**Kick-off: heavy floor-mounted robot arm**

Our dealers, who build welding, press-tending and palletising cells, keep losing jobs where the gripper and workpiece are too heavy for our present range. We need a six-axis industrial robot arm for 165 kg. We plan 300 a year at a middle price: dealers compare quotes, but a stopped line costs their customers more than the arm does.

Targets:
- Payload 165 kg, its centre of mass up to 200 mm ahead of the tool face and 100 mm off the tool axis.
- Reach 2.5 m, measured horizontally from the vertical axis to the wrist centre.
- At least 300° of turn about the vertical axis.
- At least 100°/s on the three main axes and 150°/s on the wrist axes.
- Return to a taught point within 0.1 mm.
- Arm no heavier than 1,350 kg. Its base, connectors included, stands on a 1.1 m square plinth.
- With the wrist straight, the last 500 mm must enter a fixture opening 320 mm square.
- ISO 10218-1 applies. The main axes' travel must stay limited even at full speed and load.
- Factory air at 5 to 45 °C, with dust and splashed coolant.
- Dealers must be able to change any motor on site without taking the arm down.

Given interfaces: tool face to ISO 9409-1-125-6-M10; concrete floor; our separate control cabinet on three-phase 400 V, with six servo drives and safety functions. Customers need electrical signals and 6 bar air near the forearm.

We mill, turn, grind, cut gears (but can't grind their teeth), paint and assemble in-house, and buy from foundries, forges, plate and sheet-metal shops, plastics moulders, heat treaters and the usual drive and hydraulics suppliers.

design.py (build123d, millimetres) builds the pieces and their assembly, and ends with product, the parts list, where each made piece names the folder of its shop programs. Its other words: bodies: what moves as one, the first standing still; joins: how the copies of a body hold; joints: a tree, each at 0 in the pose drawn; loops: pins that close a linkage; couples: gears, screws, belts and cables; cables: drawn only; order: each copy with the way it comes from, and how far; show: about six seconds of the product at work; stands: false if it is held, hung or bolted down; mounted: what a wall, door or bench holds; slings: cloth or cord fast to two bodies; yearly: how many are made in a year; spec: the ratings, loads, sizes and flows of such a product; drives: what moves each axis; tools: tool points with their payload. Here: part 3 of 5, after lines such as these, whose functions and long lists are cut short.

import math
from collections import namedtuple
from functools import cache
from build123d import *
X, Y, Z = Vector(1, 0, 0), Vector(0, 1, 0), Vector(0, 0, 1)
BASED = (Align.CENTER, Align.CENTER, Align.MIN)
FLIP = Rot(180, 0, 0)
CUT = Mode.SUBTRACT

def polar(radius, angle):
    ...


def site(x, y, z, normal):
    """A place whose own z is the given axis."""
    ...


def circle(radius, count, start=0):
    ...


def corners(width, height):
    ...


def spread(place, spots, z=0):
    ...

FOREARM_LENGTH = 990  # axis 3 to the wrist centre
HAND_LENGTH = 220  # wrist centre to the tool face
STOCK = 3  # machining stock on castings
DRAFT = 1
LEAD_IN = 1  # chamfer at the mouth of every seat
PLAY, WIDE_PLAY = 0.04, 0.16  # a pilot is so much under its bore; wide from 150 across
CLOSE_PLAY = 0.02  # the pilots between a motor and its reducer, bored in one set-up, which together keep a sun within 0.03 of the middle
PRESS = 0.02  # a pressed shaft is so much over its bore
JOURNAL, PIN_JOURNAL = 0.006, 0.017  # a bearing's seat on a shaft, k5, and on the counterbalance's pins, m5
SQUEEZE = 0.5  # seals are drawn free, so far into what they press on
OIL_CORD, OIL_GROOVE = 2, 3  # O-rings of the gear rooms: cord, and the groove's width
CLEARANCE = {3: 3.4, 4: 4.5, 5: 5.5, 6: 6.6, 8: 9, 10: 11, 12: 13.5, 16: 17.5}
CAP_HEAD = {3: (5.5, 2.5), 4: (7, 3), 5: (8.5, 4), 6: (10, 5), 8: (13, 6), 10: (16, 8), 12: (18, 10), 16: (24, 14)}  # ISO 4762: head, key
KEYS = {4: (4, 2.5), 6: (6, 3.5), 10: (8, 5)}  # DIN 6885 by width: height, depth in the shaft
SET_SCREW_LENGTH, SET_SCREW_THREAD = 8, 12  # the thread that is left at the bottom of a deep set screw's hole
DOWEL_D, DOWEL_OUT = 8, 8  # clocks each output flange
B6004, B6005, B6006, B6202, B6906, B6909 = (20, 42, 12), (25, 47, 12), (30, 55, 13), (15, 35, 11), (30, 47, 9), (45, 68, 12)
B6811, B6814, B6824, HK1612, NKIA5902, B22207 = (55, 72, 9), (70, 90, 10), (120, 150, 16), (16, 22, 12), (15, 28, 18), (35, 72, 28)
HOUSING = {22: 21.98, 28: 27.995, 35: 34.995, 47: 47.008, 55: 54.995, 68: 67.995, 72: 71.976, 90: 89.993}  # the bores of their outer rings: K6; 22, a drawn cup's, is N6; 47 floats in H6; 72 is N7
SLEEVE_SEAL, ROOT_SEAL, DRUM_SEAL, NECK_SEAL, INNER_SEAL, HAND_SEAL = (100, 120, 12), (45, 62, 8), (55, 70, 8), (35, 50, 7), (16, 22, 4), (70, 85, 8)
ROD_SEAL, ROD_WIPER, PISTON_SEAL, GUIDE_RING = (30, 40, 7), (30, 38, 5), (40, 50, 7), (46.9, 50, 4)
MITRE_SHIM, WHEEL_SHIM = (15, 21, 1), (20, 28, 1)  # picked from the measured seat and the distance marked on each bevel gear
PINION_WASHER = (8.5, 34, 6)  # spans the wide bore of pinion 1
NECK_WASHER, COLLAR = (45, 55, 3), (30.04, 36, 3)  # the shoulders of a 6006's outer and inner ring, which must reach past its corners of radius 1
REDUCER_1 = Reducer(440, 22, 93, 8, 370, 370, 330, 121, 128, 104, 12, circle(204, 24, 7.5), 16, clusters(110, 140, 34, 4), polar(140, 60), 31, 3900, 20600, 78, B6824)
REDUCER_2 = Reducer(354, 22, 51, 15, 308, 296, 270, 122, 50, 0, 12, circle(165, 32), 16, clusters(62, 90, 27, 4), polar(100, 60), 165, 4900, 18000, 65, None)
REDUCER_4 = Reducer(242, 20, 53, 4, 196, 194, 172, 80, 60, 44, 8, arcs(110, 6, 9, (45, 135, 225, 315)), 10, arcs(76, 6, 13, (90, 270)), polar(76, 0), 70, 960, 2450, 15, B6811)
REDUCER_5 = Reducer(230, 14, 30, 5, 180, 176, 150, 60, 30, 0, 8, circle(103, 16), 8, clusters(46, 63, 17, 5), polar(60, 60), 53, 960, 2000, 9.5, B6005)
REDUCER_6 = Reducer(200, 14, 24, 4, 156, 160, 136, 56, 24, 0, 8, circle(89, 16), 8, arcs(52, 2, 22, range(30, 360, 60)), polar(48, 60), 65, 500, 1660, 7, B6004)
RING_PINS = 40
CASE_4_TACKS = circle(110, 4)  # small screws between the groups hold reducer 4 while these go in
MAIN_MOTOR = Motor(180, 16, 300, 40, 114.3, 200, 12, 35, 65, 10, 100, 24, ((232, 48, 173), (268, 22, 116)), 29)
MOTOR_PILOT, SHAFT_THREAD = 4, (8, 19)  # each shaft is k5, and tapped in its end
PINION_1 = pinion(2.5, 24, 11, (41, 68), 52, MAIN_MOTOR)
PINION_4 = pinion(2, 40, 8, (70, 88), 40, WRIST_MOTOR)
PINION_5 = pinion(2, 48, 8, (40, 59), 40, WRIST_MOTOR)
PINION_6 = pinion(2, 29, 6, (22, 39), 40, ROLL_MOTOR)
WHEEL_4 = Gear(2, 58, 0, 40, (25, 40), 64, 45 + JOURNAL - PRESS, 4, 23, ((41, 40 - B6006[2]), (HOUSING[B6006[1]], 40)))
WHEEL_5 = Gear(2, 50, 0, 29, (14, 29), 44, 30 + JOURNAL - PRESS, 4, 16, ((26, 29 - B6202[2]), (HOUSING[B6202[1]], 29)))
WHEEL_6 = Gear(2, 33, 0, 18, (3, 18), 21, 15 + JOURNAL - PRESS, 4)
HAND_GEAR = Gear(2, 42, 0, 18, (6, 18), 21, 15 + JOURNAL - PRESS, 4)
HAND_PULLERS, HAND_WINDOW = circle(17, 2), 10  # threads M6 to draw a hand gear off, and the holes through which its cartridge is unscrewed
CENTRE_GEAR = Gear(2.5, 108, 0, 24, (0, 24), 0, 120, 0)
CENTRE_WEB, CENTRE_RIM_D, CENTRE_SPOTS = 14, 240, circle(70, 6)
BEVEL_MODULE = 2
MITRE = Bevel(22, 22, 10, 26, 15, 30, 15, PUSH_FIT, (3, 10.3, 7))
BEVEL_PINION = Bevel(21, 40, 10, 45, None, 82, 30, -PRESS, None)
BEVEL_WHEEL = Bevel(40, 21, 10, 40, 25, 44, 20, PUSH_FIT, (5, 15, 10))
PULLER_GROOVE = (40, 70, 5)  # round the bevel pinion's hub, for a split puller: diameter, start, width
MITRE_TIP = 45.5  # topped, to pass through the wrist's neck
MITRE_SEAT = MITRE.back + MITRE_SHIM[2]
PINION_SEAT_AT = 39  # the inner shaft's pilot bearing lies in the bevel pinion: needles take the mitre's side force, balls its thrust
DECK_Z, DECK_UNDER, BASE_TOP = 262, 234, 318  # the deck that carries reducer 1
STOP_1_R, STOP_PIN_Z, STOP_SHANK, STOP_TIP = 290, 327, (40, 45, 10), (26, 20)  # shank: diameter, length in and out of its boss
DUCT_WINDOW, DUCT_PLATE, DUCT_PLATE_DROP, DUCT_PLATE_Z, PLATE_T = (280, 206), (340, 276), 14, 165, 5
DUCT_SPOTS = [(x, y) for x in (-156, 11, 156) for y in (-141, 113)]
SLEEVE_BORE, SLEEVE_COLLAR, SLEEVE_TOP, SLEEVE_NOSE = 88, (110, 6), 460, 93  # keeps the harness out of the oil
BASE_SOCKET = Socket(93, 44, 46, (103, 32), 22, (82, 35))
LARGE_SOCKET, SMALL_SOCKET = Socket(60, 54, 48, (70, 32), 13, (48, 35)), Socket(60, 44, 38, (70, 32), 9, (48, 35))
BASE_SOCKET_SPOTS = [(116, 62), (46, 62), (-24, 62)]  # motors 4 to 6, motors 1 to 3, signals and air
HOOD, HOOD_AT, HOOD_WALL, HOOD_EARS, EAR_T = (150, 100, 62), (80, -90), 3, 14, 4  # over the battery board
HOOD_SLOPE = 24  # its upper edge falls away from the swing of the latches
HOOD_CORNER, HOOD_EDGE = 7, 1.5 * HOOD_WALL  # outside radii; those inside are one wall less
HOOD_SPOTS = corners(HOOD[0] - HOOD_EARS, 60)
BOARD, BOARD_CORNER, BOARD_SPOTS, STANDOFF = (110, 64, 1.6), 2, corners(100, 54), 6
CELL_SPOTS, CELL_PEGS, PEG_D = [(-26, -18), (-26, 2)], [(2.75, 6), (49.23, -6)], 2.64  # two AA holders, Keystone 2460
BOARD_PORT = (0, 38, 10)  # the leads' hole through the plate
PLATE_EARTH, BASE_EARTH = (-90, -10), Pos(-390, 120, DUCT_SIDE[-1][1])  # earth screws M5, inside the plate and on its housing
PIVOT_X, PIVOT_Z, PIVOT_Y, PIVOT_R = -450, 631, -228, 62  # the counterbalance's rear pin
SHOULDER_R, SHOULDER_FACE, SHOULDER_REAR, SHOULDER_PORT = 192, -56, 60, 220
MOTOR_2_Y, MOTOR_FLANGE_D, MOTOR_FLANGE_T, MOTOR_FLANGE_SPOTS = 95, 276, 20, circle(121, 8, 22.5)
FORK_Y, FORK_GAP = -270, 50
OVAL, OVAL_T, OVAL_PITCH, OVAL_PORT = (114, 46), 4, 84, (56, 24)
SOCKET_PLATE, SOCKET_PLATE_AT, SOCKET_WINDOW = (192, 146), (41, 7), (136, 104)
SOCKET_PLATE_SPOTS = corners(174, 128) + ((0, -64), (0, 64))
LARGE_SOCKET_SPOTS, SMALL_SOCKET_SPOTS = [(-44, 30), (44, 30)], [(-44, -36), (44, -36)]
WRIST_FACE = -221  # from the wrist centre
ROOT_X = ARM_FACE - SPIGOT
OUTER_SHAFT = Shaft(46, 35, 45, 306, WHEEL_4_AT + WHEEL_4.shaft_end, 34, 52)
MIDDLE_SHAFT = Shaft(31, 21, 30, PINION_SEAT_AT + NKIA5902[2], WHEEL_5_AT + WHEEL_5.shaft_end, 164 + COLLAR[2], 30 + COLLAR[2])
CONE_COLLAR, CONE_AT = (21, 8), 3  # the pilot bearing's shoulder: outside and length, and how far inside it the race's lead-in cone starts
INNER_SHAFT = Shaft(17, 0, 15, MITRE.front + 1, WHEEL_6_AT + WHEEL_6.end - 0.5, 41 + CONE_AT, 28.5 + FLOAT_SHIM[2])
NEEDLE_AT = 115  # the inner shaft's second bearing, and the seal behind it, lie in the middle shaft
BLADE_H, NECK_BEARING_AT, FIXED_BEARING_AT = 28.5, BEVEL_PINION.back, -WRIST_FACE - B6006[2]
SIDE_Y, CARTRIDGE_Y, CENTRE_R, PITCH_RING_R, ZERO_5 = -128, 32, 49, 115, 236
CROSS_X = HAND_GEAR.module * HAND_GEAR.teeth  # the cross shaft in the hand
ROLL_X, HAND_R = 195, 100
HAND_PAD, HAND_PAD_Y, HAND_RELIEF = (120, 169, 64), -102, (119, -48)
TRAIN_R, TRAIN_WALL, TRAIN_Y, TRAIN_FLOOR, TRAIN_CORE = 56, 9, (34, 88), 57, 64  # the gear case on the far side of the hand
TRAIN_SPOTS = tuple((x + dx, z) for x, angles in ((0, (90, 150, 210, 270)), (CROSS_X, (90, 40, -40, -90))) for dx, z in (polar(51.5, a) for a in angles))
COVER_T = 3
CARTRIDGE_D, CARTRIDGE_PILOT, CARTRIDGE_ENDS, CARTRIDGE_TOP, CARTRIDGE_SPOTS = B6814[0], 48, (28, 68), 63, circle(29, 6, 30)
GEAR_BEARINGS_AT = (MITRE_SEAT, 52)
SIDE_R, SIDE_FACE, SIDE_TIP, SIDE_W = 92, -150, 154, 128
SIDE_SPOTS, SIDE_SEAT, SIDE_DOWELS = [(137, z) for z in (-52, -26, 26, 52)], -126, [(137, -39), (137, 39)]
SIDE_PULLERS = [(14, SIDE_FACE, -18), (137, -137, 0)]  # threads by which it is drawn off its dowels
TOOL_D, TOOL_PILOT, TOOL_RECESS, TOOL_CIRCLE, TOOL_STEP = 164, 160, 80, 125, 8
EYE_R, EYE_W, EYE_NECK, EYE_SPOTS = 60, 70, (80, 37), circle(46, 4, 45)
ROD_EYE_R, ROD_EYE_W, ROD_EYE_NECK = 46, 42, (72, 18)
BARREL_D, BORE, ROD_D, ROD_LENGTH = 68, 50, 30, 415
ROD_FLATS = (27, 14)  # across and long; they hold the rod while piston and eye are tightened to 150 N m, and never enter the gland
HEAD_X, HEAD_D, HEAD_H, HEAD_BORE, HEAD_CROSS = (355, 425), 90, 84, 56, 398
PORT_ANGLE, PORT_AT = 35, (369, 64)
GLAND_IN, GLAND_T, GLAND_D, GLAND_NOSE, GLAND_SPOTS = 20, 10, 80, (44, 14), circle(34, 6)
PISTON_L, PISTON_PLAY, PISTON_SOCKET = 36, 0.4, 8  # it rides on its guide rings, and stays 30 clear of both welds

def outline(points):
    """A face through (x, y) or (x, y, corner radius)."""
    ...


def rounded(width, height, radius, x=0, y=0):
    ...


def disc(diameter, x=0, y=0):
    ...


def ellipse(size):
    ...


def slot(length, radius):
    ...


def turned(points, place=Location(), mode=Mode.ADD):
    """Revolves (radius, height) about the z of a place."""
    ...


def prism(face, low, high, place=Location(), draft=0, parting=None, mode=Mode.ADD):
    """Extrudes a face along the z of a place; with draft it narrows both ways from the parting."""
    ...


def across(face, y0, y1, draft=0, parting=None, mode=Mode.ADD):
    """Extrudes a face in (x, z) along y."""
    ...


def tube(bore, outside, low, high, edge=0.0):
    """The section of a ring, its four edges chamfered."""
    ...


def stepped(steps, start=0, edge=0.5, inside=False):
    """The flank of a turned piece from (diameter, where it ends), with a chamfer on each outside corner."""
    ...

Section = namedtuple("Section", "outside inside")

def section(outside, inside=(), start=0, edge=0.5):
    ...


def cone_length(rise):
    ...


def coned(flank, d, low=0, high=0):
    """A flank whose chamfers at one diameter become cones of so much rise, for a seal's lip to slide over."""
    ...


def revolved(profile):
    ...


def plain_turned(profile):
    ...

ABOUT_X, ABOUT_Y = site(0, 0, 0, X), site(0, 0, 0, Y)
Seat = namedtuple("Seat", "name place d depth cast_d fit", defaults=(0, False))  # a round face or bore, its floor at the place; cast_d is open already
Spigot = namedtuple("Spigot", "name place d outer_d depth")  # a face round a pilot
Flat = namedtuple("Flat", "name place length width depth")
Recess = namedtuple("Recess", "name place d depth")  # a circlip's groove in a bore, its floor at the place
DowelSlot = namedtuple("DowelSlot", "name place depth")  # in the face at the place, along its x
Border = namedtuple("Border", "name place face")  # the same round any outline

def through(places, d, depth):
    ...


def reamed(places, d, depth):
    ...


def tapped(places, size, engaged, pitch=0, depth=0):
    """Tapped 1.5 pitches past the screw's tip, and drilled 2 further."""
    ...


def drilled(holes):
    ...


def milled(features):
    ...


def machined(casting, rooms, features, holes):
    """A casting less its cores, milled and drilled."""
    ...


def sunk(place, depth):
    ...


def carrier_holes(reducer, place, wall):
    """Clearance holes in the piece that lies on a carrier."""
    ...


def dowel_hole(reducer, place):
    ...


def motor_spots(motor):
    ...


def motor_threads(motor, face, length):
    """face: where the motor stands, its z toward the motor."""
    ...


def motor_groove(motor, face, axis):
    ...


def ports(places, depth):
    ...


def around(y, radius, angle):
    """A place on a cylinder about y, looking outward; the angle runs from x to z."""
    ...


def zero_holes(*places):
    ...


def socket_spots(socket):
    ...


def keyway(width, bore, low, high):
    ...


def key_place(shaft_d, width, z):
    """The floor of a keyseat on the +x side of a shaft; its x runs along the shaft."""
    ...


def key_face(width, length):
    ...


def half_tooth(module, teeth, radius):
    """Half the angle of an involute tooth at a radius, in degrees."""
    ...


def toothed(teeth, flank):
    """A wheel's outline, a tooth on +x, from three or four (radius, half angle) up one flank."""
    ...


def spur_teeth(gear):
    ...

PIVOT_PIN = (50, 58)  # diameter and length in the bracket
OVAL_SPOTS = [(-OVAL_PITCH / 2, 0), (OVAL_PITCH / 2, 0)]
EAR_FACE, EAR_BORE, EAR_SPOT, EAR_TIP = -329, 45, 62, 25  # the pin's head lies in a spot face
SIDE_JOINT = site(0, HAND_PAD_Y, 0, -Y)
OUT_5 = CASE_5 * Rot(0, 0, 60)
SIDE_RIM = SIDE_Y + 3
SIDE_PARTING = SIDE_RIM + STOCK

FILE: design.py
SIDE_INNER = [
    Seat("inner face", site(0, SIDE_RIM, 0, Y), REDUCER_5.flange_d + 6, STOCK + 1),
    Seat("carrier 5 seat", OUT_5 * FLIP, REDUCER_5.carrier_d, SIDE_RIM - SIDE_Y, 0, True),
    Flat("foot", SIDE_JOINT * Pos(138, 0, 0) * FLIP, 40, SIDE_W + 4, STOCK + 2),
    DowelSlot("slot for the second dowel", SIDE_JOINT * Pos(*SIDE_DOWELS[1]) * Rot(0, 0, 90) * FLIP, 12),
]
SIDE_OUTER = [Seat("screw seats", site(0, SIDE_FACE, 0, -Y), 2 * SIDE_R + 2, STOCK + 1)] + [Seat("counterbores", p, 20, 24) for p in spread(site(0, SIDE_SEAT, 0, -Y), SIDE_SPOTS)]
SIDE_OUTER += [Seat("spot face", site(*SIDE_PULLERS[1], -Y), 9, 12)]
SIDE_HOLES = (
    carrier_holes(REDUCER_5, OUT_5, SIDE_Y - SIDE_FACE)
    + dowel_hole(REDUCER_5, OUT_5)
    + through([p * FLIP for p in spread(SIDE_JOINT, SIDE_SPOTS)], CLEARANCE[12], HAND_PAD_Y - SIDE_SEAT + 1)
    + reamed([SIDE_JOINT * Pos(*SIDE_DOWELS[0]) * FLIP], DOWEL_D, 12)
)
SIDE_JIG = tapped([site(*spot, -Y) for spot in SIDE_PULLERS], 6, 10) + zero_holes(around(SIDE_Y - 8, SIDE_R + 1, ZERO_5))


@cache
def side_plate_casting():
    with BuildPart() as plate:
        with BuildSketch() as plan:
            Circle(SIDE_R + 1)
            add(outline([(0, -SIDE_W / 2), (SIDE_TIP, -SIDE_W / 2, 6), (SIDE_TIP, SIDE_W / 2, 6), (0, SIDE_W / 2)]))
            fillet([v for v in plan.vertices() if 50 < v.X < 90], 70)
        across(plan.sketch, SIDE_FACE + 4, SIDE_PARTING, 2, SIDE_PARTING)
        turned([(0, SIDE_FACE - STOCK), (SIDE_R - 3, SIDE_FACE - STOCK), (SIDE_R - 1, SIDE_FACE + 5), (0, SIDE_FACE + 5)], ABOUT_Y)
        across(rounded(SIDE_TIP - HAND_PAD[0] - 1, SIDE_W, 6, (SIDE_TIP + HAND_PAD[0] + 1) / 2), SIDE_PARTING, HAND_PAD_Y + STOCK, DRAFT, SIDE_PARTING)
        prism(outline([(SIDE_TIP - 30, SIDE_FACE), (SIDE_TIP + 5, SIDE_FACE), (SIDE_TIP + 5, SIDE_RIM + 1)]), -100, 100, mode=CUT)
    return plate.part


def make_side_plate():
    return machined(side_plate_casting(), None, SIDE_INNER + SIDE_OUTER, SIDE_HOLES + SIDE_JIG)


# ================================================================ turned pieces
SLEEVE = section([(SLEEVE_COLLAR[0], DECK_UNDER), (SLEEVE_SEAL[0] + 4 * PRESS, DECK_Z), (SLEEVE_SEAL[0] - PLAY, SLEEVE_TOP)], [(SLEEVE_BORE, SLEEVE_TOP)], DECK_UNDER - SLEEVE_COLLAR[1], 1)
SLEEVE = SLEEVE._replace(outside=coned(SLEEVE.outside, SLEEVE_SEAL[0] - PLAY, high=(SLEEVE_SEAL[0] - SLEEVE_NOSE) / 2))


def make_cable_sleeve():
    return plain_turned(SLEEVE)


STOP_PIN_SECTION = section([(STOP_SHANK[0] + 2 * PRESS, STOP_SHANK[2]), (STOP_TIP[0], STOP_SHANK[2] + STOP_TIP[1])], start=-STOP_SHANK[1], edge=1)


def make_stop_pin():
    return plain_turned(STOP_PIN_SECTION)


MOTOR_FLANGE_H = MOTOR_2_Y - SHOULDER_REAR
MOTOR_FLANGE_SECTION = section([(SHOULDER_PORT - CLOSE_PLAY, 0), (MOTOR_FLANGE_D, MOTOR_FLANGE_T), (SHOULDER_PORT, MOTOR_FLANGE_H)], [(170, 18), (MAIN_MOTOR.pilot_d, MOTOR_FLANGE_H)], -8, 1)
FLANGE_GROOVE, MOTOR_2_GROOVE = (SHOULDER_PORT - 2 * (OIL_CORD - SQUEEZE), -6, OIL_GROOVE), motor_groove(MAIN_MOTOR, Pos(0, 0, MOTOR_FLANGE_H), 2)
FLANGE_PORTS = spread(Pos(0, 0, MOTOR_FLANGE_H), circle(100, 2, 90))
MOTOR_FLANGE_HOLES = through(spread(Pos(0, 0, MOTOR_FLANGE_T), MOTOR_FLANGE_SPOTS), CLEARANCE[12], MOTOR_FLANGE_T + 1) + motor_threads(MAIN_MOTOR, Pos(0, 0, MOTOR_FLANGE_H), 35) + ports(FLANGE_PORTS, MOTOR_FLANGE_H + 9)


def make_motor_flange():
    with BuildPart() as flange:
        revolved(MOTOR_FLANGE_SECTION)
        groove(FLANGE_GROOVE, SHOULDER_PORT + 1)
        milled([MOTOR_2_GROOVE])
        drilled(MOTOR_FLANGE_HOLES)
    return flange.part


TOOL_T, TOOL_WEB = HAND_LENGTH - ROLL_X, 13
TOOL_SECTION = section([(TOOL_D, TOOL_T - TOOL_STEP), (TOOL_PILOT - PLAY, TOOL_T)], [(REDUCER_6.carrier_d, 0), (40, TOOL_T - TOOL_STEP), (TOOL_RECESS, TOOL_T)], -3, 1)
TOOL_SEATS = [Seat("counterbores", p, 14, TOOL_T - TOOL_WEB) for p in spread(Location(), REDUCER_6.carrier_spots, TOOL_WEB)]
TOOL_HOLES = (
    carrier_holes(REDUCER_6, Location(), TOOL_WEB)
    + dowel_hole(REDUCER_6, Location())
    + tapped(spread(Pos(0, 0, TOOL_T), circle(TOOL_CIRCLE / 2, 6)), 10, 13)
    + reamed(spread(Pos(0, 0, TOOL_T), [polar(TOOL_CIRCLE / 2, 90)]), 10, 12)
    + zero_holes(site(0, -TOOL_D / 2, 7, -Y))
)


def make_tool_flange():
    with BuildPart() as flange:
        revolved(TOOL_SECTION)
        milled(TOOL_SEATS)
        drilled(TOOL_HOLES)
    return flange.part


BEARINGS_END = GEAR_BEARINGS_AT[1] + B6202[2]
CARTRIDGE_GROOVE = (37, BEARINGS_END, 1.6)  # DIN 472, 35 x 1.5: diameter, start, width


def cartridge_section(face):
    """face: where its flange lies on the housing. The trunnion's flange is g6, so that the hand's bearing floats on it, and coned for the hand's seal."""
    outside = [(CARTRIDGE_PILOT - PLAY / 2, face), (CARTRIDGE_D - PLAY / 2, CARTRIDGE_TOP), (CARTRIDGE_PILOT - 2, CARTRIDGE_ENDS[1])]
    inside = [(B6202[1] - 5, GEAR_BEARINGS_AT[0]), (HOUSING[B6202[1]], CARTRIDGE_ENDS[1])]
    flank = stepped(outside, CARTRIDGE_ENDS[0], LEAD_IN)
    return Section(coned(flank, outside[1][0], 1.5, 1.5) if face == CARTRIDGE_Y else flank, stepped(inside, CARTRIDGE_ENDS[0], inside=True))


def cartridge_holes(face):
    return through(spread(Pos(0, 0, CARTRIDGE_TOP), CARTRIDGE_SPOTS), CLEARANCE[5], CARTRIDGE_TOP - face + 1)


def groove(size, toward):
    d, start, width = size
    turned(tube(min(d, toward), max(d, toward), start, start + width), mode=CUT)


def cartridge_on(face):
    with BuildPart() as cartridge:
        revolved(cartridge_section(face))
        groove(CARTRIDGE_GROOVE, B6202[1] - 1)
        drilled(cartridge_holes(face))
    return cartridge.part


def make_trunnion():
    return cartridge_on(CARTRIDGE_Y)


def make_bearing_cartridge():
    return cartridge_on(TRAIN_FLOOR)


def end_threads(low, high):
    """A stud in each draws a gear on, so that no bearing feels the force; then it takes the end screw."""
    return tapped([Pos(0, 0, low) * FLIP, Pos(0, 0, high)], 6, 10)


GEAR_END = BEARINGS_END + HAND_GEAR.end
GEAR_SHAFT = section([(B6202[0] + JOURNAL, GEAR_BEARINGS_AT[0] + B6202[2]), (20, GEAR_BEARINGS_AT[1]), (B6202[0] + JOURNAL, GEAR_END - 0.5)], start=INNER_SHAFT.front)
GEAR_SHAFT_HOLES = end_threads(GEAR_SHAFT.outside[0][1], GEAR_SHAFT.outside[-1][1])
MITRE_KEY = (MITRE.bore, MITRE.back - 6.5, 12)  # shaft, middle, length
GEAR_SHAFT_KEYS = [MITRE_KEY, (B6202[0], BEARINGS_END + 8, 12)]


def keyseats(keys):
    for d, z, length in keys:
        prism(key_face(4, length), 0, 4, key_place(d, 4, z), mode=CUT)


def make_gear_shaft():
    with BuildPart() as shaft:
        revolved(GEAR_SHAFT)
        keyseats(GEAR_SHAFT_KEYS)
        drilled(GEAR_SHAFT_HOLES)
    return shaft.part


# The neck spacer sets the bevel pinion's depth, and the neck seal runs on it; its land is hardened and ground.
NECK_SPACER = section([(NECK_SEAL[0], FIXED_BEARING_AT)], [(MIDDLE_SHAFT.d + 0.06, FIXED_BEARING_AT)], NECK_BEARING_AT + 2 * B6906[2], 0.2)
NECK_SPACER = NECK_SPACER._replace(outside=coned(NECK_SPACER.outside, NECK_SEAL[0], low=LEAD_IN))
# A collar's nearly sharp bore stands on the middle shaft's step with 36 mm2, enough for 12 kN; the bevel gears push with under 1 kN.
COLLAR_SECTION = section([COLLAR[1:]], [COLLAR[::2]], edge=0.1)
MITRE_SPACER = section([(20, PINION_SEAT_AT)], [(INNER_SHAFT.d + 0.1, PINION_SEAT_AT)], MITRE_SEAT, 0.3)
# The cone collar seats on the lead-in of the inner shaft's race, and takes the pull of the mitre's end screw from the pilot bearing's inner ring.
CONE_SEAT = CONE_AT + cone_length(PLAY / 2)
CONE_BORE = stepped([(INNER_SHAFT.d + PLAY, CONE_SEAT), (HK1612[0] + PLAY, CONE_COLLAR[1])], edge=0.4, inside=True)
CONE_COLLAR_SECTION = Section(stepped([CONE_COLLAR], edge=0.4), [*CONE_BORE[:3], ((HK1612[0] + PLAY) / 2, CONE_SEAT + cone_length(0.5)), *CONE_BORE[4:]])


def make_neck_spacer():
    return plain_turned(NECK_SPACER)


def make_bearing_collar():
    return plain_turned(COLLAR_SECTION)


def make_mitre_spacer():
    return plain_turned(MITRE_SPACER)


def make_cone_collar():
    return plain_turned(CONE_COLLAR_SECTION)


# ================================================================ nested shafts
def shaft_section(s, rise, race=()):
    """Both ends have a lead-in cone; a tube's bore stays as drawn."""
    seat, cone = (s.d + JOURNAL) / 2, cone_length(rise)
    front = [(seat - rise, s.front), (seat, s.front + cone), (seat, s.front + s.front_l), *race]
    rear = [(seat, s.rear - s.rear_l), (seat, s.rear - cone), (seat - rise, s.rear)]
    return Section([*front, (s.stock / 2, front[-1][1]), (s.stock / 2, rear[0][1]), *rear], [(s.bore / 2, s.front), (s.bore / 2, s.rear)])


ROOT_SEAL_AT = FOREARM_LENGTH - ROOT_X - B6909[2] - ROOT_SEAL[2] - 1  # the outer shaft is hardened under it
INNER_SEAL_AT = NEEDLE_AT + HK1612[2]
RACE_R, RACE_END = (HK1612[0] - JOURNAL) / 2, INNER_SEAL_AT + 10  # hardened, h5: the needles and the seal run on it
RACE = [(RACE_R, MIDDLE_SHAFT.front + CONE_AT + cone_length(0.5)), (RACE_R, RACE_END)]
OUTER_SECTION, MIDDLE_SECTION, INNER_SECTION = shaft_section(OUTER_SHAFT, LEAD_IN), shaft_section(MIDDLE_SHAFT, 0.5), shaft_section(INNER_SHAFT, 0.5, RACE)
OUTER_KEYS = [(OUTER_SHAFT.d, OUTER_SHAFT.front + 14, 20), (OUTER_SHAFT.d, OUTER_SHAFT.rear - 12.5, 20)]
MIDDLE_KEYS = [(MIDDLE_SHAFT.d, MIDDLE_SHAFT.front + 13, 20), (MIDDLE_SHAFT.d, MIDDLE_SHAFT.rear - 8, 12)]
INNER_KEYS = [MITRE_KEY, (INNER_SHAFT.d, INNER_SHAFT.rear - 8, 12)]
DRAW_THREAD = (22, 1)  # in the middle shaft's rear end, for the hollow stud that draws wheel 5 on
MIDDLE_HOLES = reamed([Pos(0, 0, MIDDLE_SHAFT.front) * FLIP], HOUSING[HK1612[1]], INNER_SEAL_AT + INNER_SEAL[2] - MIDDLE_SHAFT.front) + tapped([Pos(0, 0, MIDDLE_SHAFT.rear)], DRAW_THREAD[0], 8, DRAW_THREAD[1])
INNER_HOLES = end_threads(INNER_SHAFT.front, INNER_SHAFT.rear)


def long_shaft(profile, keys, holes=()):
    with BuildPart() as shaft:
        revolved(profile)
        keyseats(keys)
        if holes:
            drilled(holes)
    return shaft.part


def make_outer_shaft():
    return long_shaft(OUTER_SECTION, OUTER_KEYS)


def make_middle_shaft():
    return long_shaft(MIDDLE_SECTION, MIDDLE_KEYS, MIDDLE_HOLES)


def make_inner_shaft():
    return long_shaft(INNER_SECTION, INNER_KEYS, INNER_HOLES)


# ================================================================ spur gears
def tip_d(gear):
    return gear.module * (gear.teeth + 2)


def gear_section(gear):
    outside = [(gear.hub_d, gear.face[0])] * (gear.face[0] > gear.start) + [(tip_d(gear), gear.end)]
    if gear is CENTRE_GEAR:
        return section(outside, [(gear.bore, CENTRE_WEB), (CENTRE_RIM_D, gear.end)], gear.start)
    return section(outside, [(gear.bore, gear.shaft_end or gear.end), *gear.beyond], gear.start)


def gear_holes(gear):
    if gear is CENTRE_GEAR:
        return through(spread(Pos(0, 0, CENTRE_WEB), CENTRE_SPOTS), CLEARANCE[8], CENTRE_WEB + 1)
    if gear is HAND_GEAR:
        face, width = Pos(0, 0, gear.end), gear.face[1] - gear.face[0]
        return through(spread(face, CARTRIDGE_SPOTS), HAND_WINDOW, width + 1) + tapped(spread(face, HAND_PULLERS), 6, width + 1)
    return []


def spur_gear(gear):
    with BuildPart() as wheel:
        revolved(gear_section(gear))
        spur_teeth(gear)
        if gear.key:
            keyway(gear.key, gear.bore, gear.start, gear.end)
        if gear_holes(gear):
            drilled(gear_holes(gear))
    return wheel.part


def make_centre_gear():
    return spur_gear(CENTRE_GEAR)


def make_pinion_1():
    return spur_gear(PINION_1)


def make_pinion_4():
    return spur_gear(PINION_4)


def make_pinion_5():
    return spur_gear(PINION_5)


def make_pinion_6():
    return spur_gear(PINION_6)


def make_wheel_4():
    return spur_gear(WHEEL_4)


def make_wheel_5():
    return spur_gear(WHEEL_5)


def make_wheel_6():
    return spur_gear(WHEEL_6)


def make_hand_gear():
    return spur_gear(HAND_GEAR)


# ================================================================ counterbalance
def eye_seats(width, cast_d=0):
    face = site(0, -width / 2, 0, -Y)
    return [
        Seat("clearance bore", sunk(face, width + 1), B22207[1] - 10, width + 1, cast_d),
        Seat("bearing seat", sunk(face, (width + B22207[2]) / 2), HOUSING[B22207[1]], (width + B22207[2]) / 2, B22207[1] - 10, True),
    ]


EYE_FACE, EYE_PILOT = site(0, -EYE_W / 2, 0, -Y), 6
EYE_END = site(EYE_NECK[0], 0, 0, X)
EYE_SEATS = [Seat("cap face", EYE_FACE, 2 * EYE_R + 2, STOCK + 1, 50), *eye_seats(EYE_W, 50)]
EYE_SPIGOT = [Seat("pilot end", EYE_END * Pos(0, 0, EYE_PILOT), 2 * EYE_NECK[1] + 4, STOCK + 3), Spigot("barrel pilot", EYE_END, BORE - 0.1, 2 * EYE_NECK[1] + 4, EYE_PILOT)]
BREATHER = site(EYE_NECK[0] - 13, 0, -EYE_NECK[1] - 3, -Z)
EYE_HOLES = tapped(spread(EYE_FACE, EYE_SPOTS), 6, 10) + ports([BREATHER], EYE_NECK[1] + 5) + through([EYE_END * Pos(0, 0, EYE_PILOT)], 6, 19)


@cache
def rear_eye_casting():
    (end, neck), half = EYE_NECK, EYE_W / 2
    with BuildPart() as eye:
        turned([(28, -half - STOCK), (EYE_R - 3, -half - STOCK), (EYE_R, 0), (EYE_R - 3, half, 12), (28, half), (25, 0)], ABOUT_Y)
        turned([(0, 38), (neck - 6, 38), (neck - 6, end - 24, 12), (neck, end - 12, 6), (neck, end + EYE_PILOT + 1), (0, end + EYE_PILOT + 4)], ABOUT_X)
        turned([(0, -14), (12, -14), (10, 0), (0, 0)], BREATHER)
    return eye.part


def make_rear_eye():
    return machined(rear_eye_casting(), None, EYE_SEATS + EYE_SPIGOT, EYE_HOLES)


STUD_IN_EYE, STUD_LENGTH = 22, 50
ROD_EYE_GROOVE = Recess("circlip groove", site(0, -B22207[2] / 2, 0, -Y), 75, 2.65)  # DIN 472, 72 x 2.5
ROD_EYE_HOLES = tapped([site(-ROD_EYE_NECK[0], 0, 0, -X)], 16, STUD_IN_EYE)


def rod_eye_outline():
    length, half = ROD_EYE_NECK
    with BuildSketch() as eye:
        Circle(ROD_EYE_R)
        add(outline([(0, -half), (-length, -half), (-length, half), (0, half)]))
        fillet([v for v in eye.vertices() if -length < v.X < 0 and abs(v.Y) > 1], 12)
    return eye.sketch


def make_rod_eye():
    with BuildPart() as eye:
        across(rod_eye_outline(), -ROD_EYE_W / 2, ROD_EYE_W / 2)
        milled(eye_seats(ROD_EYE_W) + [ROD_EYE_GROOVE])
        drilled(ROD_EYE_HOLES)
    return eye.part


CAP_T, CAP_IN = 6, (EYE_W - B22207[2]) / 2
CAP_SECTION = section([(B22207[1] - 0.1, 0), (2 * EYE_R - 10, CAP_T)], [(B22207[1] - 10, 0), (14, CAP_T)], -CAP_IN)
CAP_HOLES = through(spread(Pos(0, 0, CAP_T), EYE_SPOTS), CLEARANCE[6], CAP_T + 1)


def make_eye_cap():
    with BuildPart() as cap:
        revolved(CAP_SECTION)
        drilled(CAP_HOLES)
    return cap.part


BARREL_X, BARREL_MOUTH = (EYE_NECK[0], HEAD_X[0] + 6), (HEAD_BORE - BORE) / 2
BARREL_SECTION = Section(  # a cone leads the piston's seal from the head's bore into the barrel's
    stepped([(BARREL_D, BARREL_X[1])], BARREL_X[0]),
    [*stepped([(BORE, BARREL_X[1])], BARREL_X[0], inside=True)[:2], (BORE / 2, BARREL_X[1] - cone_length(BARREL_MOUTH)), (HEAD_BORE / 2, BARREL_X[1])],
)


def make_barrel():
    return plain_turned(BARREL_SECTION)


ACCUMULATOR_PORTS = [Plane((PORT_AT[0], 0, way * PORT_AT[1]), x_dir=Y, z_dir=(-polar(1, PORT_ANGLE)[0], 0, way * polar(1, PORT_ANGLE)[1])).location for way in (1, -1)]
HEAD_FRONT = site(HEAD_X[1], 0, 0, X)
FILL_PORT, DRAIN_PORT, GAUGE_PORT = site(HEAD_CROSS, 0, HEAD_H, Z), site(HEAD_CROSS, 0, -HEAD_H, -Z), site(HEAD_CROSS - 16, HEAD_D / 2 + 3, 0, Y)
HEAD_LENGTH, HEAD_CORE = HEAD_X[1] - HEAD_X[0], HEAD_BORE - 8
HEAD_FRONT_SEATS = [Seat("gland face", HEAD_FRONT, HEAD_D + 2, STOCK + 3, HEAD_CORE), Seat("gland bore", sunk(HEAD_FRONT, HEAD_LENGTH + 1), HEAD_BORE, HEAD_LENGTH + 1, HEAD_CORE, True)]
HEAD_REAR_SEATS = [
    Seat("rear face", site(HEAD_X[0], 0, 0, -X), HEAD_D + 2, STOCK + 3, HEAD_CORE),
    Seat("barrel socket", site(BARREL_X[1], 0, 0, -X), BARREL_D + 0.1, BARREL_X[1] - HEAD_X[0], HEAD_BORE, True),
]
HEAD_BOSSES = [(ACCUMULATOR_PORTS[0], 40, 58), (ACCUMULATOR_PORTS[1], 40, 58), (FILL_PORT, 24, 58), (DRAIN_PORT, 24, 58), (GAUGE_PORT, 22, 18)]  # face, diameter, length
HEAD_SPOT_FACES = [Seat("port face", port, d + 2, STOCK + 1) for port, d, _ in HEAD_BOSSES]
HEAD_HOLES = (
    ports([FILL_PORT, DRAIN_PORT], HEAD_H - 20)
    + ports([GAUGE_PORT], 24)
    + through(ACCUMULATOR_PORTS, 8, 36)
    + tapped(ACCUMULATOR_PORTS, 22, 14, 1.5)
    + tapped(spread(HEAD_FRONT, GLAND_SPOTS), 6, 20 - GLAND_T)
)


@cache
def cylinder_head_casting():
    (rear, front), r = HEAD_X, HEAD_D / 2
    with BuildPart() as head:
        turned([(0, rear - 6), (r - 2, rear - 2), (r, rear + 12), (r, front - 12), (r - 2, front + 2), (0, front + 6)], ABOUT_X)
        for port, d, length in HEAD_BOSSES:
            turned([(0, -length), (d / 2 + 2, -length, min(d / 2, length - 2)), (d / 2, 2), (0, 4)], port)
    return head.part


@cache
def cylinder_head_core():
    with BuildPart() as core:
        turned([(0, HEAD_X[0] - 44), (HEAD_CORE / 2, HEAD_X[0] - 40), (HEAD_CORE / 2, HEAD_X[1] + 40), (0, HEAD_X[1] + 44)], ABOUT_X)
    return core.part


def make_cylinder_head():
    return machined(cylinder_head_casting(), cylinder_head_core(), HEAD_FRONT_SEATS + HEAD_REAR_SEATS + HEAD_SPOT_FACES, HEAD_HOLES)


CORD, CORD_GROOVE = 3.5, (2.8, 4.7)  # O-ring cord; its groove's depth and width
GLAND_END = GLAND_T + GLAND_NOSE[1]
GLAND_SECTION = section([(HEAD_BORE - 0.06, 0), (GLAND_D, GLAND_T), (GLAND_NOSE[0], GLAND_END)], [(ROD_D + 0.08, GLAND_END - ROD_WIPER[2]), (ROD_WIPER[1], GLAND_END)], -GLAND_IN, 1)
GLAND_GROOVE, ROD_GROOVE = (HEAD_BORE - 2 * CORD_GROOVE[0], -13, CORD_GROOVE[1]), (ROD_SEAL[1], 0, ROD_SEAL[2] + 0.5)
GLAND_HOLES = through(spread(Pos(0, 0, GLAND_T), GLAND_SPOTS), CLEARANCE[6], GLAND_T + 1)


def make_rod_gland():
    with BuildPart() as gland:
        revolved(GLAND_SECTION)
        groove(GLAND_GROOVE, HEAD_BORE + 1)
        groove(ROD_GROOVE, ROD_D - 1)
        drilled(GLAND_HOLES)
    return gland.part


PISTON_SECTION = Section(  # the screw's hole is close and only deburred, so that the bonded seal's bead lies on the face
    stepped([(BORE - PISTON_PLAY, PISTON_L)]), stepped([(16.2, PISTON_L - PISTON_SOCKET), (ROD_D + 0.05, PISTON_L)], edge=0.2, inside=True)
)
PISTON_GROOVE = (PISTON_SEAL[0], (PISTON_L - PISTON_SEAL[2] - 1) / 2, PISTON_SEAL[2] + 1)
GUIDE_GROOVES = [(GUIDE_RING[0], z, GUIDE_RING[2]) for z in (4, PISTON_L - 4 - GUIDE_RING[2])]


def make_piston():
    with BuildPart() as piston:
        revolved(PISTON_SECTION)
        for size in (PISTON_GROOVE, *GUIDE_GROOVES):
            groove(size, BORE + 1)
    return piston.part


ROD_SECTION = Section(  # the gland's seal goes on over the cone at the eye's end
    [*stepped([(ROD_D, ROD_LENGTH)])[:2], (ROD_D / 2, ROD_LENGTH - cone_length(LEAD_IN)), (ROD_D / 2 - LEAD_IN, ROD_LENGTH)], [(0, 0), (0, ROD_LENGTH)]
)
ROD_HOLES = tapped([Location() * FLIP, Pos(0, 0, ROD_LENGTH)], 16, STUD_LENGTH - STUD_IN_EYE)
SPANNER_FLATS = [Flat("spanner flat", site(way * ROD_FLATS[0] / 2, 0, ROD_LENGTH - ROD_FLATS[1] + 20, way * X), 40, 40, 2.5) for way in (1, -1)]


def make_piston_rod():
    with BuildPart() as rod:
        revolved(ROD_SECTION)
        milled(SPANNER_FLATS)
        drilled(ROD_HOLES)
    return rod.part


PIVOT_BEARING_AT = PIVOT_Y - FORK_Y - B22207[2] / 2
PIVOT_END = PIVOT_BEARING_AT + B22207[2] - 0.5
PIVOT_SECTION = section([(PIVOT_PIN[0] + 3 * PRESS, 0), (58, 5), (44, PIVOT_BEARING_AT), (B22207[0] + PIN_JOURNAL, PIVOT_END)], start=-PIVOT_PIN[1], edge=1)
PIVOT_HOLES = tapped([Pos(0, 0, PIVOT_END)], 12, 20)
WASHER_T = 5
WASHER_SECTION = section([(45, WASHER_T)], [(CLEARANCE[12], WASHER_T)])


def make_pivot_pin():
    with BuildPart() as pin:
        revolved(PIVOT_SECTION)
        drilled(PIVOT_HOLES)
    return pin.part


PINION_WASHER_SECTION = Section(stepped([PINION_WASHER[1:]]), [(PINION_WASHER[0] / 2, z) for z in (0, PINION_WASHER[2])])


def make_pinion_washer():
    return plain_turned(PINION_WASHER_SECTION)


def make_pin_washer():
    return plain_turned(WASHER_SECTION)


FORK_DEPTH = FORK_Y - EAR_FACE  # from under the pin's head to the middle of the fork
ROD_PIN_SECTION = section(
    [(EAR_TIP + 2 * PRESS, 1 - FORK_DEPTH - FORK_GAP / 2), (B22207[0] + PIN_JOURNAL, B22207[2] / 2 - FORK_DEPTH), (EAR_BORE - PLAY, 0), (EAR_SPOT - 4, 10)], start=-FORK_DEPTH - FORK_GAP / 2 - 34, edge=1
)
ROD_PIN_HOLES = tapped([Pos(0, 0, ROD_PIN_SECTION.outside[-1][1])], 12, 18)  # for a puller


def make_rod_pin():
    with BuildPart() as pin:
        revolved(ROD_PIN_SECTION)
        drilled(ROD_PIN_HOLES)
    return pin.part


# Between the rod eye's bearing and the inner ear: it backs the inner ring as the pin is pressed in, and is faced to suit the fork
EYE_SPACER = section([(EAR_BORE - 1, FORK_GAP / 2)], [(B22207[0] + 0.2, FORK_GAP / 2)], B22207[2] / 2)


def make_eye_spacer():
    return plain_turned(EYE_SPACER)

# ================================================================ plates, hood and board
def sockets_on(socket, spots, angle=0):
    return [p * Rot(0, 0, angle) for p in spread(Pos(0, 0, PLATE_T), spots)], socket


BASE_SOCKETS = sockets_on(BASE_SOCKET, BASE_SOCKET_SPOTS, 90)
LARGE_SOCKETS, SMALL_SOCKETS = sockets_on(LARGE_SOCKET, LARGE_SOCKET_SPOTS), sockets_on(SMALL_SOCKET, SMALL_SOCKET_SPOTS)
HOOD_PLACE = Pos(*HOOD_AT, PLATE_T)


def socket_screws(*groups):
    return [p for places, socket in groups for place in places for p in spread(place, socket_spots(socket))]


def plate_face(face, holes, d, groups=(), more=()):
    with BuildSketch() as plate:
        add(face)
        with Locations(*holes):
            Circle(d / 2, mode=CUT)
        for places, socket in groups:
            for place in places:
                add(Pos(0, 0, -PLATE_T) * place * rounded(*socket.cut_out, 2), mode=CUT)
        for x, y, diameter in more:
            add(disc(diameter, x, y), mode=CUT)
    return plate.sketch


def plate(face, thickness, holes=(), features=()):
    with BuildPart() as sheet:
        extrude(face, thickness)
        milled(features)
        if holes:
            drilled(holes)
    return sheet.part


CONNECTOR_PLATE_HOLES = tapped(socket_screws(BASE_SOCKETS) + spread(HOOD_PLACE, HOOD_SPOTS), 4, PLATE_T + 1) + tapped(spread(HOOD_PLACE, BOARD_SPOTS), 3, PLATE_T + 1)
CONNECTOR_PLATE_HOLES += tapped([Pos(*PLATE_EARTH, PLATE_T)], 5, PLATE_T + 1)
CONNECTOR_PLATE_EDGE = Border("outer edge", Pos(0, 0, PLATE_T), rounded(*DUCT_PLATE, 8, 0, -DUCT_PLATE_DROP))
SOCKET_PLATE_HOLES = tapped(socket_screws(LARGE_SOCKETS, SMALL_SOCKETS), 4, PLATE_T + 1)


def connector_plate_face():
    return plate_face(CONNECTOR_PLATE_EDGE.face, DUCT_SPOTS, CLEARANCE[6], [BASE_SOCKETS], [(HOOD_AT[0] + BOARD_PORT[0], HOOD_AT[1] + BOARD_PORT[1], BOARD_PORT[2])])


def socket_plate_face():
    return plate_face(rounded(*SOCKET_PLATE, 9), SOCKET_PLATE_SPOTS, CLEARANCE[6], [LARGE_SOCKETS, SMALL_SOCKETS])


def oval_plate_face():
    return plate_face(ellipse((OVAL[0] - 2, OVAL[1] - 2)), OVAL_SPOTS, CLEARANCE[6])


def gear_cover_face():
    return plate_face(slot(CROSS_X, TRAIN_R + 0.5), TRAIN_SPOTS, CLEARANCE[4])


def make_connector_plate():
    return plate(connector_plate_face(), PLATE_T, CONNECTOR_PLATE_HOLES, [CONNECTOR_PLATE_EDGE])


def make_socket_plate():
    return plate(socket_plate_face(), PLATE_T, SOCKET_PLATE_HOLES)


def make_oval_plate():
    return plate(oval_plate_face(), OVAL_T)


def make_gear_cover():
    return plate(gear_cover_face(), COVER_T)


def hood_body(wall):
    length, width, height = HOOD
    slope = Pos(0, width / 2, height - HOOD_SLOPE) * Rot(-45, 0, 0)
    with BuildPart() as body:
        prism(rounded(length - 2 * HOOD_EARS - 2 * wall, width - 2 * wall, HOOD_CORNER - wall), 0, height - wall, draft=1.5)
        split(bisect_by=Plane(sunk(slope, wall)), keep=Keep.BOTTOM)
        roof = body.faces().filter_by(lambda face: face.normal_at().Z > 0.5)
        fillet([e for e in body.edges() if e in roof.edges()], HOOD_EDGE - wall)
    return body.part


def make_battery_hood():
    outside, room = hood_body(0), hood_body(HOOD_WALL)
    with BuildPart() as hood:
        add(outside)
        prism(rounded(HOOD[0], HOOD[1] - 20, 7), 0, EAR_T, draft=1)
        fillet([e for e in hood.edges().filter_by(Axis.Y) if abs(e.center().Z - EAR_T) < PLAY and abs(e.center().X) < HOOD[0] / 2 - HOOD_EARS], HOOD_WALL / 2)
        add(room, mode=CUT)
        with Locations(*HOOD_SPOTS):
            Cylinder(CLEARANCE[4] / 2, EAR_T, align=BASED, mode=CUT)
    return hood.part


def make_battery_board():
    return plate(plate_face(rounded(*BOARD[:2], BOARD_CORNER), BOARD_SPOTS, 3.2, more=[(x + a, y + b, PEG_D) for x, y in CELL_SPOTS for a, b in CELL_PEGS]), BOARD[2])


# ================================================================ bought: cycloidal reducers
def zones(r):
    """Behind the output face: where the front disc, front bearing, cycloid discs, carrier and planets end, and the end plate starts."""
    return [-round(share * r.length) for share in (0.28, 0.39, 0.61, 0.73, 0.85, 0.89)]


def race(r):
    """The main bearings' bore and outside diameter."""
    return r.carrier_d - 14, r.carrier_d + 10


def crank_spots(r):
    return circle(r.sun_d / 2 + round(0.13 * r.carrier_d) + 0.2, 3, 60)


def posts(r, grow=0):
    inner, outer = r.sun_d / 2 + 10 - grow, race(r)[0] / 2 - 16 + grow
    with BuildSketch() as sketch:
        Circle(outer)
        Circle(inner, mode=CUT)
        add([Rot(0, 0, 60 + 120 * k) * outline([(2.4 * grow, 0), polar(2 * outer, -25), polar(2 * outer, 25)]) for k in range(3)], mode=CUT)
    return sketch.sketch


def carrier_depth(r):
    return -zones(r)[0] - 1


def input_seats(r):
    """Where the input's bearings start: the front one in the carrier, the rear one in the end plate."""
    a, _, _, _, planets, _ = zones(r)
    return a, planets - 1 - r.bearing[2]


def input_steps(r):
    """The input's rear journal, sun and front journal; the sun is drawn as a pitch cylinder"""
    (bore, _, width), (front, rear) = r.bearing, input_seats(r)
    return [(bore, rear + width + 0.1), (r.sun_d - 0.08, front - 0.1), (bore, front + width - 0.5 + DRUM_SEAL[2] * (r is REDUCER_4))]


def case_pilot(r):
    """Where a motor's shaft carries the sun, the case is centred closely: its seat is finished to the pilot as measured, by the cutter's offset."""
    return r.body_d - (WIDE_PLAY if r.bearing else CLOSE_PLAY)


def make_reducer_case(r):
    a, b, c, _, _, plate_at = zones(r)
    journal, bore = race(r)
    face, seat, body = r.flange_t - r.seat, -r.seat, case_pilot(r) / 2
    rear = plate_at if r is REDUCER_2 else -r.length  # reducer 2 is open behind
    outside = [(r.collar_d / 2 - 1, -r.front), (r.collar_d / 2, -r.front - 1), (r.collar_d / 2, face), (r.flange_d / 2 - 1, face), (r.flange_d / 2, face - 1), (r.flange_d / 2, seat)]
    outside += [(body, seat), (body, seat - 5), (body - 2, seat - 5), (body - 2, seat - 8.4), (body, seat - 8.4), (body, rear + 1), (body - 1, rear)]
    end = [(bore / 2, rear)] if r is REDUCER_2 else [(r.sun_d / 2 + 2, rear), (r.sun_d / 2 + 2, plate_at), (bore / 2, plate_at)]
    with BuildPart() as case:
        turned(outside + end + [(bore / 2, c), (journal / 2 + 2, c), (journal / 2 + 2, b), (bore / 2, b), (bore / 2, -r.front)])
        if r.bearing:
            (_, seat_d, width), rear = r.bearing, input_seats(r)[1]
            turned(tube(0, seat_d + 10, rear - 2, rear + width))
            turned([(0, rear - 2), (seat_d / 2 - 3, rear - 2), (seat_d / 2 - 3, rear), (seat_d / 2, rear), (seat_d / 2, rear + width), (0, rear + width)], mode=CUT)
        with Locations(*spread(Pos(0, 0, c), circle(journal / 2 + 1.5, RING_PINS))):
            Cylinder(3, b - c, align=BASED)
        with Locations(*spread(Pos(0, 0, seat), r.case_spots)):
            Cylinder(CLEARANCE[r.case_screw] / 2, r.flange_t, align=BASED, mode=CUT)
        if r is REDUCER_4:
            with Locations(*spread(Pos(0, 0, seat), CASE_4_TACKS)):
                Cylinder(CLEARANCE[5] / 2, r.flange_t, align=BASED, mode=CUT)
    return case.part


def make_reducer_carrier(r):
    a, b, c, end, _, _ = zones(r)
    journal = race(r)[0] / 2 - 0.03
    rim, room, bore = (r.carrier_d - WIDE_PLAY) / 2, r.sun_d / 2 + 2, r.bore / 2
    with BuildPart() as carrier:
        turned([(bore, 0), (rim - 1, 0), (rim, -1), (rim, a + 0.05), (journal, a + 0.05), (journal, b), (room, b), (room, a), (bore, a)])
        extrude(Pos(0, 0, c) * posts(r), b - c)
        turned(tube(2 * room, 2 * journal, end, c))
        with Locations(*spread(Pos(0, 0, end), crank_spots(r))):
            Cylinder(0.05 * r.carrier_d, a - end, align=BASED, mode=CUT)
        if r.bearing:
            turned(tube(0, r.bearing[1], a, a + r.bearing[2]), mode=CUT)
        if r is REDUCER_4:
            turned(tube(0, DRUM_SEAL[1], a, a + r.bearing[2] + DRUM_SEAL[2]), mode=CUT)
        depth = -end if r is REDUCER_2 else carrier_depth(r)
        with Locations(*spread(Pos(0, 0, -depth), r.carrier_spots)):
            Cylinder((CLEARANCE[r.carrier_screw] if r is REDUCER_2 else r.carrier_screw) / 2, depth, align=BASED, mode=CUT)
        turned(tube(0, DOWEL_D - PRESS, 0, DOWEL_OUT, 0.8), Pos(*r.dowel))
    return carrier.part


def make_cycloid_disc(r):  # drawn just out of mesh with the ring pins
    _, b, c, *_ = zones(r)
    mean, lobes = race(r)[0] / 2 - 3.4, RING_PINS - 1
    with BuildPart() as wheel:
        with BuildSketch():
            with BuildLine():
                for k in range(2 * lobes):
                    ThreePointArc(*[polar(mean + 1.5 * bulge * (-1) ** k, 180 * (k + part) / lobes) for part, bulge in ((0, 0), (0.5, 1), (1, 0))])
            make_face()
            add(posts(r, 2), mode=CUT)
            Circle(r.sun_d / 2 + 3, mode=CUT)
            with Locations(*crank_spots(r)):
                Circle(0.05 * r.carrier_d, mode=CUT)
        extrude(amount=(b - c) / 2 - 0.5)
    return wheel.part


def make_reducer_crank(r):  # its planet is drawn as a pitch cylinder
    a, _, _, end, planets, _ = zones(r)
    with BuildPart() as crank:
        revolved(section([(2 * round(0.13 * r.carrier_d), end - 1), (0.1 * r.carrier_d, a)], start=planets))
    return crank.part


def make_main_bearing(r):
    a, b, *_ = zones(r)
    (bore, outside), width = race(r), a - b
    with BuildPart() as bearing:
        turned(tube(bore, outside, 0, width, 0.5))
        for z in (0, width - 1):
            turned(tube(bore + 8, outside - 8, z, z + 1), mode=CUT)
    return bearing.part


def make_input_bearing(r):
    bore, outside, width = r.bearing
    return make_plain_ring((bore + PLAY, outside, width), 0.5)


def make_reducer_seal(r):
    return make_lip_seal((r.carrier_d, race(r)[1], 6))


def make_reducer_o_ring(r):
    return make_o_ring(case_pilot(r) - 4, 2 + SQUEEZE)


def make_input_1():
    rear, steps = -REDUCER_1.length - 2, input_steps(REDUCER_1)
    with BuildPart() as shaft:
        revolved(section([(CENTRE_GEAR.bore - PLAY, rear - 14), (160, rear), *steps], [(REDUCER_1.bore, steps[-1][1])], rear - 20))
        with Locations(*spread(Pos(0, 0, rear - 14), CENTRE_SPOTS)):
            Cylinder(4, 13, align=BASED, mode=CUT)
    return shaft.part


INPUT_SCREW_AT, INPUT_END = 100, 111  # the screw that draws an input shaft onto its motor


def make_main_input():
    with BuildPart() as shaft:
        revolved(section([(REDUCER_2.sun_d - 0.08, INPUT_END)], [(MAIN_MOTOR.shaft_d + 2 * JOURNAL, MAIN_MOTOR.shaft_l), (CLEARANCE[8], INPUT_SCREW_AT), (15, INPUT_END)], 8))
        keyway(MAIN_MOTOR.key, MAIN_MOTOR.shaft_d, 8, MAIN_MOTOR.shaft_l)
    return shaft.part


def make_input_4():
    socket, depth, steps = -WRIST_FACE - OUTER_SHAFT.front, OUTER_SHAFT.front_l - 2, input_steps(REDUCER_4)
    profile = section(steps, [(OUTER_SHAFT.d + JOURNAL - PRESS, socket), (OUTER_SHAFT.bore, steps[-1][1])], socket - depth, LEAD_IN)
    with BuildPart() as shaft:
        revolved(profile._replace(outside=coned(profile.outside, DRUM_SEAL[0], low=2)))
        keyway(4, OUTER_SHAFT.d, socket - depth, socket)
    return shaft.part


WHEEL_KEY = (6, 16)  # width, length


def stub_key(bevel, apex, length):
    """The floor of the keyseat under a bevel gear's hub."""
    return key_place(bevel.bore, bevel_key(bevel), bevel.back - apex - length / 2 - 1)


def stub_thread(bevel, apex):
    """The size of the thread in the stub's end, where it starts and where it ends."""
    size, depth = SHAFT_THREAD if bevel is BEVEL_WHEEL else (6, 12)
    return size, bevel.front + 1 - apex, bevel.front + 1 - apex + depth


def stub_input(r, bevel, shim, apex, length):
    """An input shaft whose keyed end carries a bevel gear on its shim; apex is the gear's, behind the output face, and length the key's."""
    key, (size, end, floor) = bevel_key(bevel), stub_thread(bevel, apex)
    with BuildPart() as shaft:
        revolved(section([(bevel.bore + JOURNAL, bevel.back - apex + shim[2]), *input_steps(r)], start=end))
        prism(key_face(key, length), 0, KEYS[key][0], stub_key(bevel, apex, length), mode=CUT)
        turned(tube(0, size, end, floor), mode=CUT)
    return shaft.part


APEX_5, APEX_6 = -SIDE_Y, ROLL_X - CROSS_X


def make_input_5():
    return stub_input(REDUCER_5, BEVEL_WHEEL, WHEEL_SHIM, APEX_5, WHEEL_KEY[1])


def make_input_6():
    return stub_input(REDUCER_6, MITRE, MITRE_SHIM, APEX_6, MITRE_KEY[2])


# ================================================================ bought: servo motors
def motor_rooms(m):
    """The stator's diameter, and where its room and the rear bearing start and the brake's room ends, behind the face."""
    return round(0.82 * m.side), -m.flange_t - 10, -round(0.7 * m.length), 6 - m.length


def motor_bearing(m):
    return m.shaft_d, m.shaft_d + 25, 12


def make_motor_frame(m):
    stator_d, front, rear, end = motor_rooms(m)
    _, seat_d, seat_l = motor_bearing(m)
    with BuildPart() as frame:
        prism(rounded(m.side, m.side, 0.08 * m.side), -m.flange_t, 0)
        turned(tube(0, m.pilot_d - CLOSE_PLAY, -1, MOTOR_PILOT, 0.5))
        with BuildSketch(Plane.XY.offset(-m.length)):
            Rectangle(m.side, m.side)
            with Locations(*corners(m.side, m.side)):
                Circle(m.notch, mode=CUT)
        extrude(amount=m.length - m.flange_t)
        turned([(0, -m.length), (m.cap_d / 2, -m.length), (m.cap_d / 2, -m.length - m.cap_l, 8), (0, -m.length - m.cap_l)])
        for back, d, height in m.plugs:  # socket and keyed plug
            revolved_at(site(0, m.side / 2 - 1, -back, Y), section([(d - 6, 9), (d, height - m.side / 2 + 1)], edge=1))
        turned(tube(0, stator_d, rear, front), mode=CUT)
        turned(tube(0, 0.8 * stator_d, end, rear - seat_l - 2), mode=CUT)
        turned(tube(0, m.cap_d - 12, 4 - m.length - m.cap_l, -m.length), mode=CUT)
        turned(tube(0, seat_d, rear - seat_l, front + seat_l), mode=CUT)
        turned(tube(0, m.shaft_d + 0.06, -m.length, MOTOR_PILOT), mode=CUT)
        with Locations(*spread(Pos(0, 0, -m.flange_t), motor_spots(m))):
            Cylinder(CLEARANCE[m.screw] / 2, m.flange_t, align=BASED, mode=CUT)
    return frame.part


def revolved_at(place, profile):
    turned(profile.outside + profile.inside[::-1], place)


def make_motor_rotor(m):
    stator_d, front, rear, _ = motor_rooms(m)
    d = m.shaft_d - PRESS
    with BuildPart() as rotor:
        revolved(section([(m.cap_d - 30, -m.length - 4), (d, rear + 0.1), (m.shaft_d + 8, rear + 14), (stator_d * 0.55, front - 14), (m.shaft_d + 8, front - 0.1), (d, MOTOR_PILOT + 1), (m.shaft_d + JOURNAL, m.shaft_l)], start=-m.length - 7))
        prism(key_face(m.key, m.shaft_l - 12), 0, KEYS[m.key][0], key_place(m.shaft_d, m.key, m.shaft_l / 2 + 4))
        turned(tube(0, SHAFT_THREAD[0], m.shaft_l - SHAFT_THREAD[1], m.shaft_l), mode=CUT)
    return rotor.part


def make_motor_stator(m):
    stator_d, front, rear, _ = motor_rooms(m)
    bore = stator_d * 0.55 + 2
    with BuildPart() as stator:
        turned(tube(bore, stator_d, rear + 14, front - 14))
        turned(tube(bore + 6, stator_d - 10, rear + 2, front - 2, 4))
    return stator.part


def make_motor_brake(m):
    stator_d, _, rear, end = motor_rooms(m)
    with BuildPart() as brake:
        turned(tube(m.shaft_d + 0.4, 0.8 * stator_d, end, rear - motor_bearing(m)[2] - 4, 1))
    return brake.part


def make_motor_encoder(m):
    with BuildPart() as encoder:
        turned(tube(0, m.cap_d - 12, 4 - m.length - m.cap_l, -m.length - 8, 1))
    return encoder.part


def make_motor_bearing(m):
    bore, outside, width = motor_bearing(m)
    with BuildPart() as bearing:
        turned(tube(bore + 0.04, outside, 0, width, 0.5))
    return bearing.part


# ================================================================ bought: bevel gears
def bevel_key(bevel):
    return WHEEL_KEY[0] if bevel is BEVEL_WHEEL else 4


def make_bevel(bevel):
    m, cone = BEVEL_MODULE, math.atan(bevel.teeth / bevel.mate)
    pitch = Vector(m * bevel.teeth / 2, m * bevel.mate / 2)
    at = lambda height: pitch + Vector(math.cos(cone), -math.sin(cone)) * height  # on the back cone
    toe, virtual = 1 - bevel.face / pitch.length, bevel.teeth / math.cos(cone)
    heel, dish = at(-6 * m if bevel is BEVEL_WHEEL else -1.8 * m), at(-6 * m if bevel is BEVEL_WHEEL else -1.5 * m) * toe
    flank = [(at(h).X / at(h).Y, half_tooth(m, virtual, m * virtual / 2 + h) / math.cos(cone)) for h in (-1.25 * m, 0, 1.1 * m)]
    with BuildPart() as gear:
        loft([Pos(0, 0, z) * toothed(bevel.teeth, [(slope * z, half) for slope, half in flank]) for z in (at(m).Y * toe - 1, heel.Y + 1)], ruled=True)
        turned([(0, dish.Y), *[(p.X, p.Y) for p in (dish, at(m) * toe, at(m), heel)], (0, heel.Y)], mode=Mode.INTERSECT)
        turned(tube(0, bevel.hub_d, bevel.front or heel.Y, bevel.back))
        start = MIDDLE_SHAFT.front if bevel is BEVEL_PINION else 0
        turned(tube(0, bevel.bore + JOURNAL + bevel.fit, start, bevel.back), mode=CUT)
        keyway(bevel_key(bevel), bevel.bore, start, bevel.back)
        if bevel is BEVEL_PINION:
            turned(tube(0, HOUSING[NKIA5902[1]], PINION_SEAT_AT, start), mode=CUT)
            turned(tube(0, MITRE_SHIM[1] + 1, 0, start), mode=CUT)
            turned(tube(NECK_SEAL[0], bevel.hub_d, bevel.back - 1, bevel.back), mode=CUT)  # it bears on the inner ring alone
            groove(PULLER_GROOVE, bevel.hub_d + 1)
        else:
            size, radius, depth = bevel.puller
            turned(tube(0, bevel.hub_d, 0, bevel.front), mode=CUT)
            with Locations(*spread(Pos(0, 0, bevel.front), circle(radius, 2, 90))):
                Cylinder(size / 2, depth, align=BASED, mode=CUT)
        if bevel is MITRE:
            turned(tube(MITRE_TIP, MITRE_TIP + 4, 0, bevel.back), mode=CUT)
    return gear.part


# ================================================================ bought: standard parts
@cache
def make_screw(d, length):
    head, key = CAP_HEAD[d]
    with BuildPart() as screw:
        turned([(0, -length), (0.45 * d, -length), (d / 2, 0.05 * d - length), (d / 2, 0), (head / 2, 0), (head / 2, 0.9 * d), (head / 2 - 0.1 * d, d), (0, d)])
        socket(key, d, 0.55 * d)
    return screw.part


def socket(key, top, depth):
    with BuildSketch(Plane.XY.offset(top)) as hexagon:
        RegularPolygon(key / 2, 6, major_radius=False)
    extrude(hexagon.sketch, -depth, mode=CUT)


def make_button_screw(d, length):
    with BuildPart() as screw:
        turned([(0, -length), (d / 2, -length), (d / 2, 0), (0.875 * d, 0), (0.875 * d, 0.1 * d), (0.7 * d, 0.38 * d), (0.45 * d, 0.55 * d), (0, 0.55 * d)])
        socket(CAP_HEAD[d][1] - 1, 0.55 * d, 0.35 * d)
    return screw.part


def make_set_screw(d):
    with BuildPart() as screw:
        turned(tube(0, d, -SET_SCREW_LENGTH, 0, 0.5))
        socket(d / 2, 0, 3)
    return screw.part


def make_pin(d, length):
    with BuildPart() as pin:
        turned(tube(0, d, 0, length, 0.5))
    return pin.part


def make_stud():
    with BuildPart() as stud:
        turned(tube(0, 16, -STUD_LENGTH, 0, 1))
    return stud.part
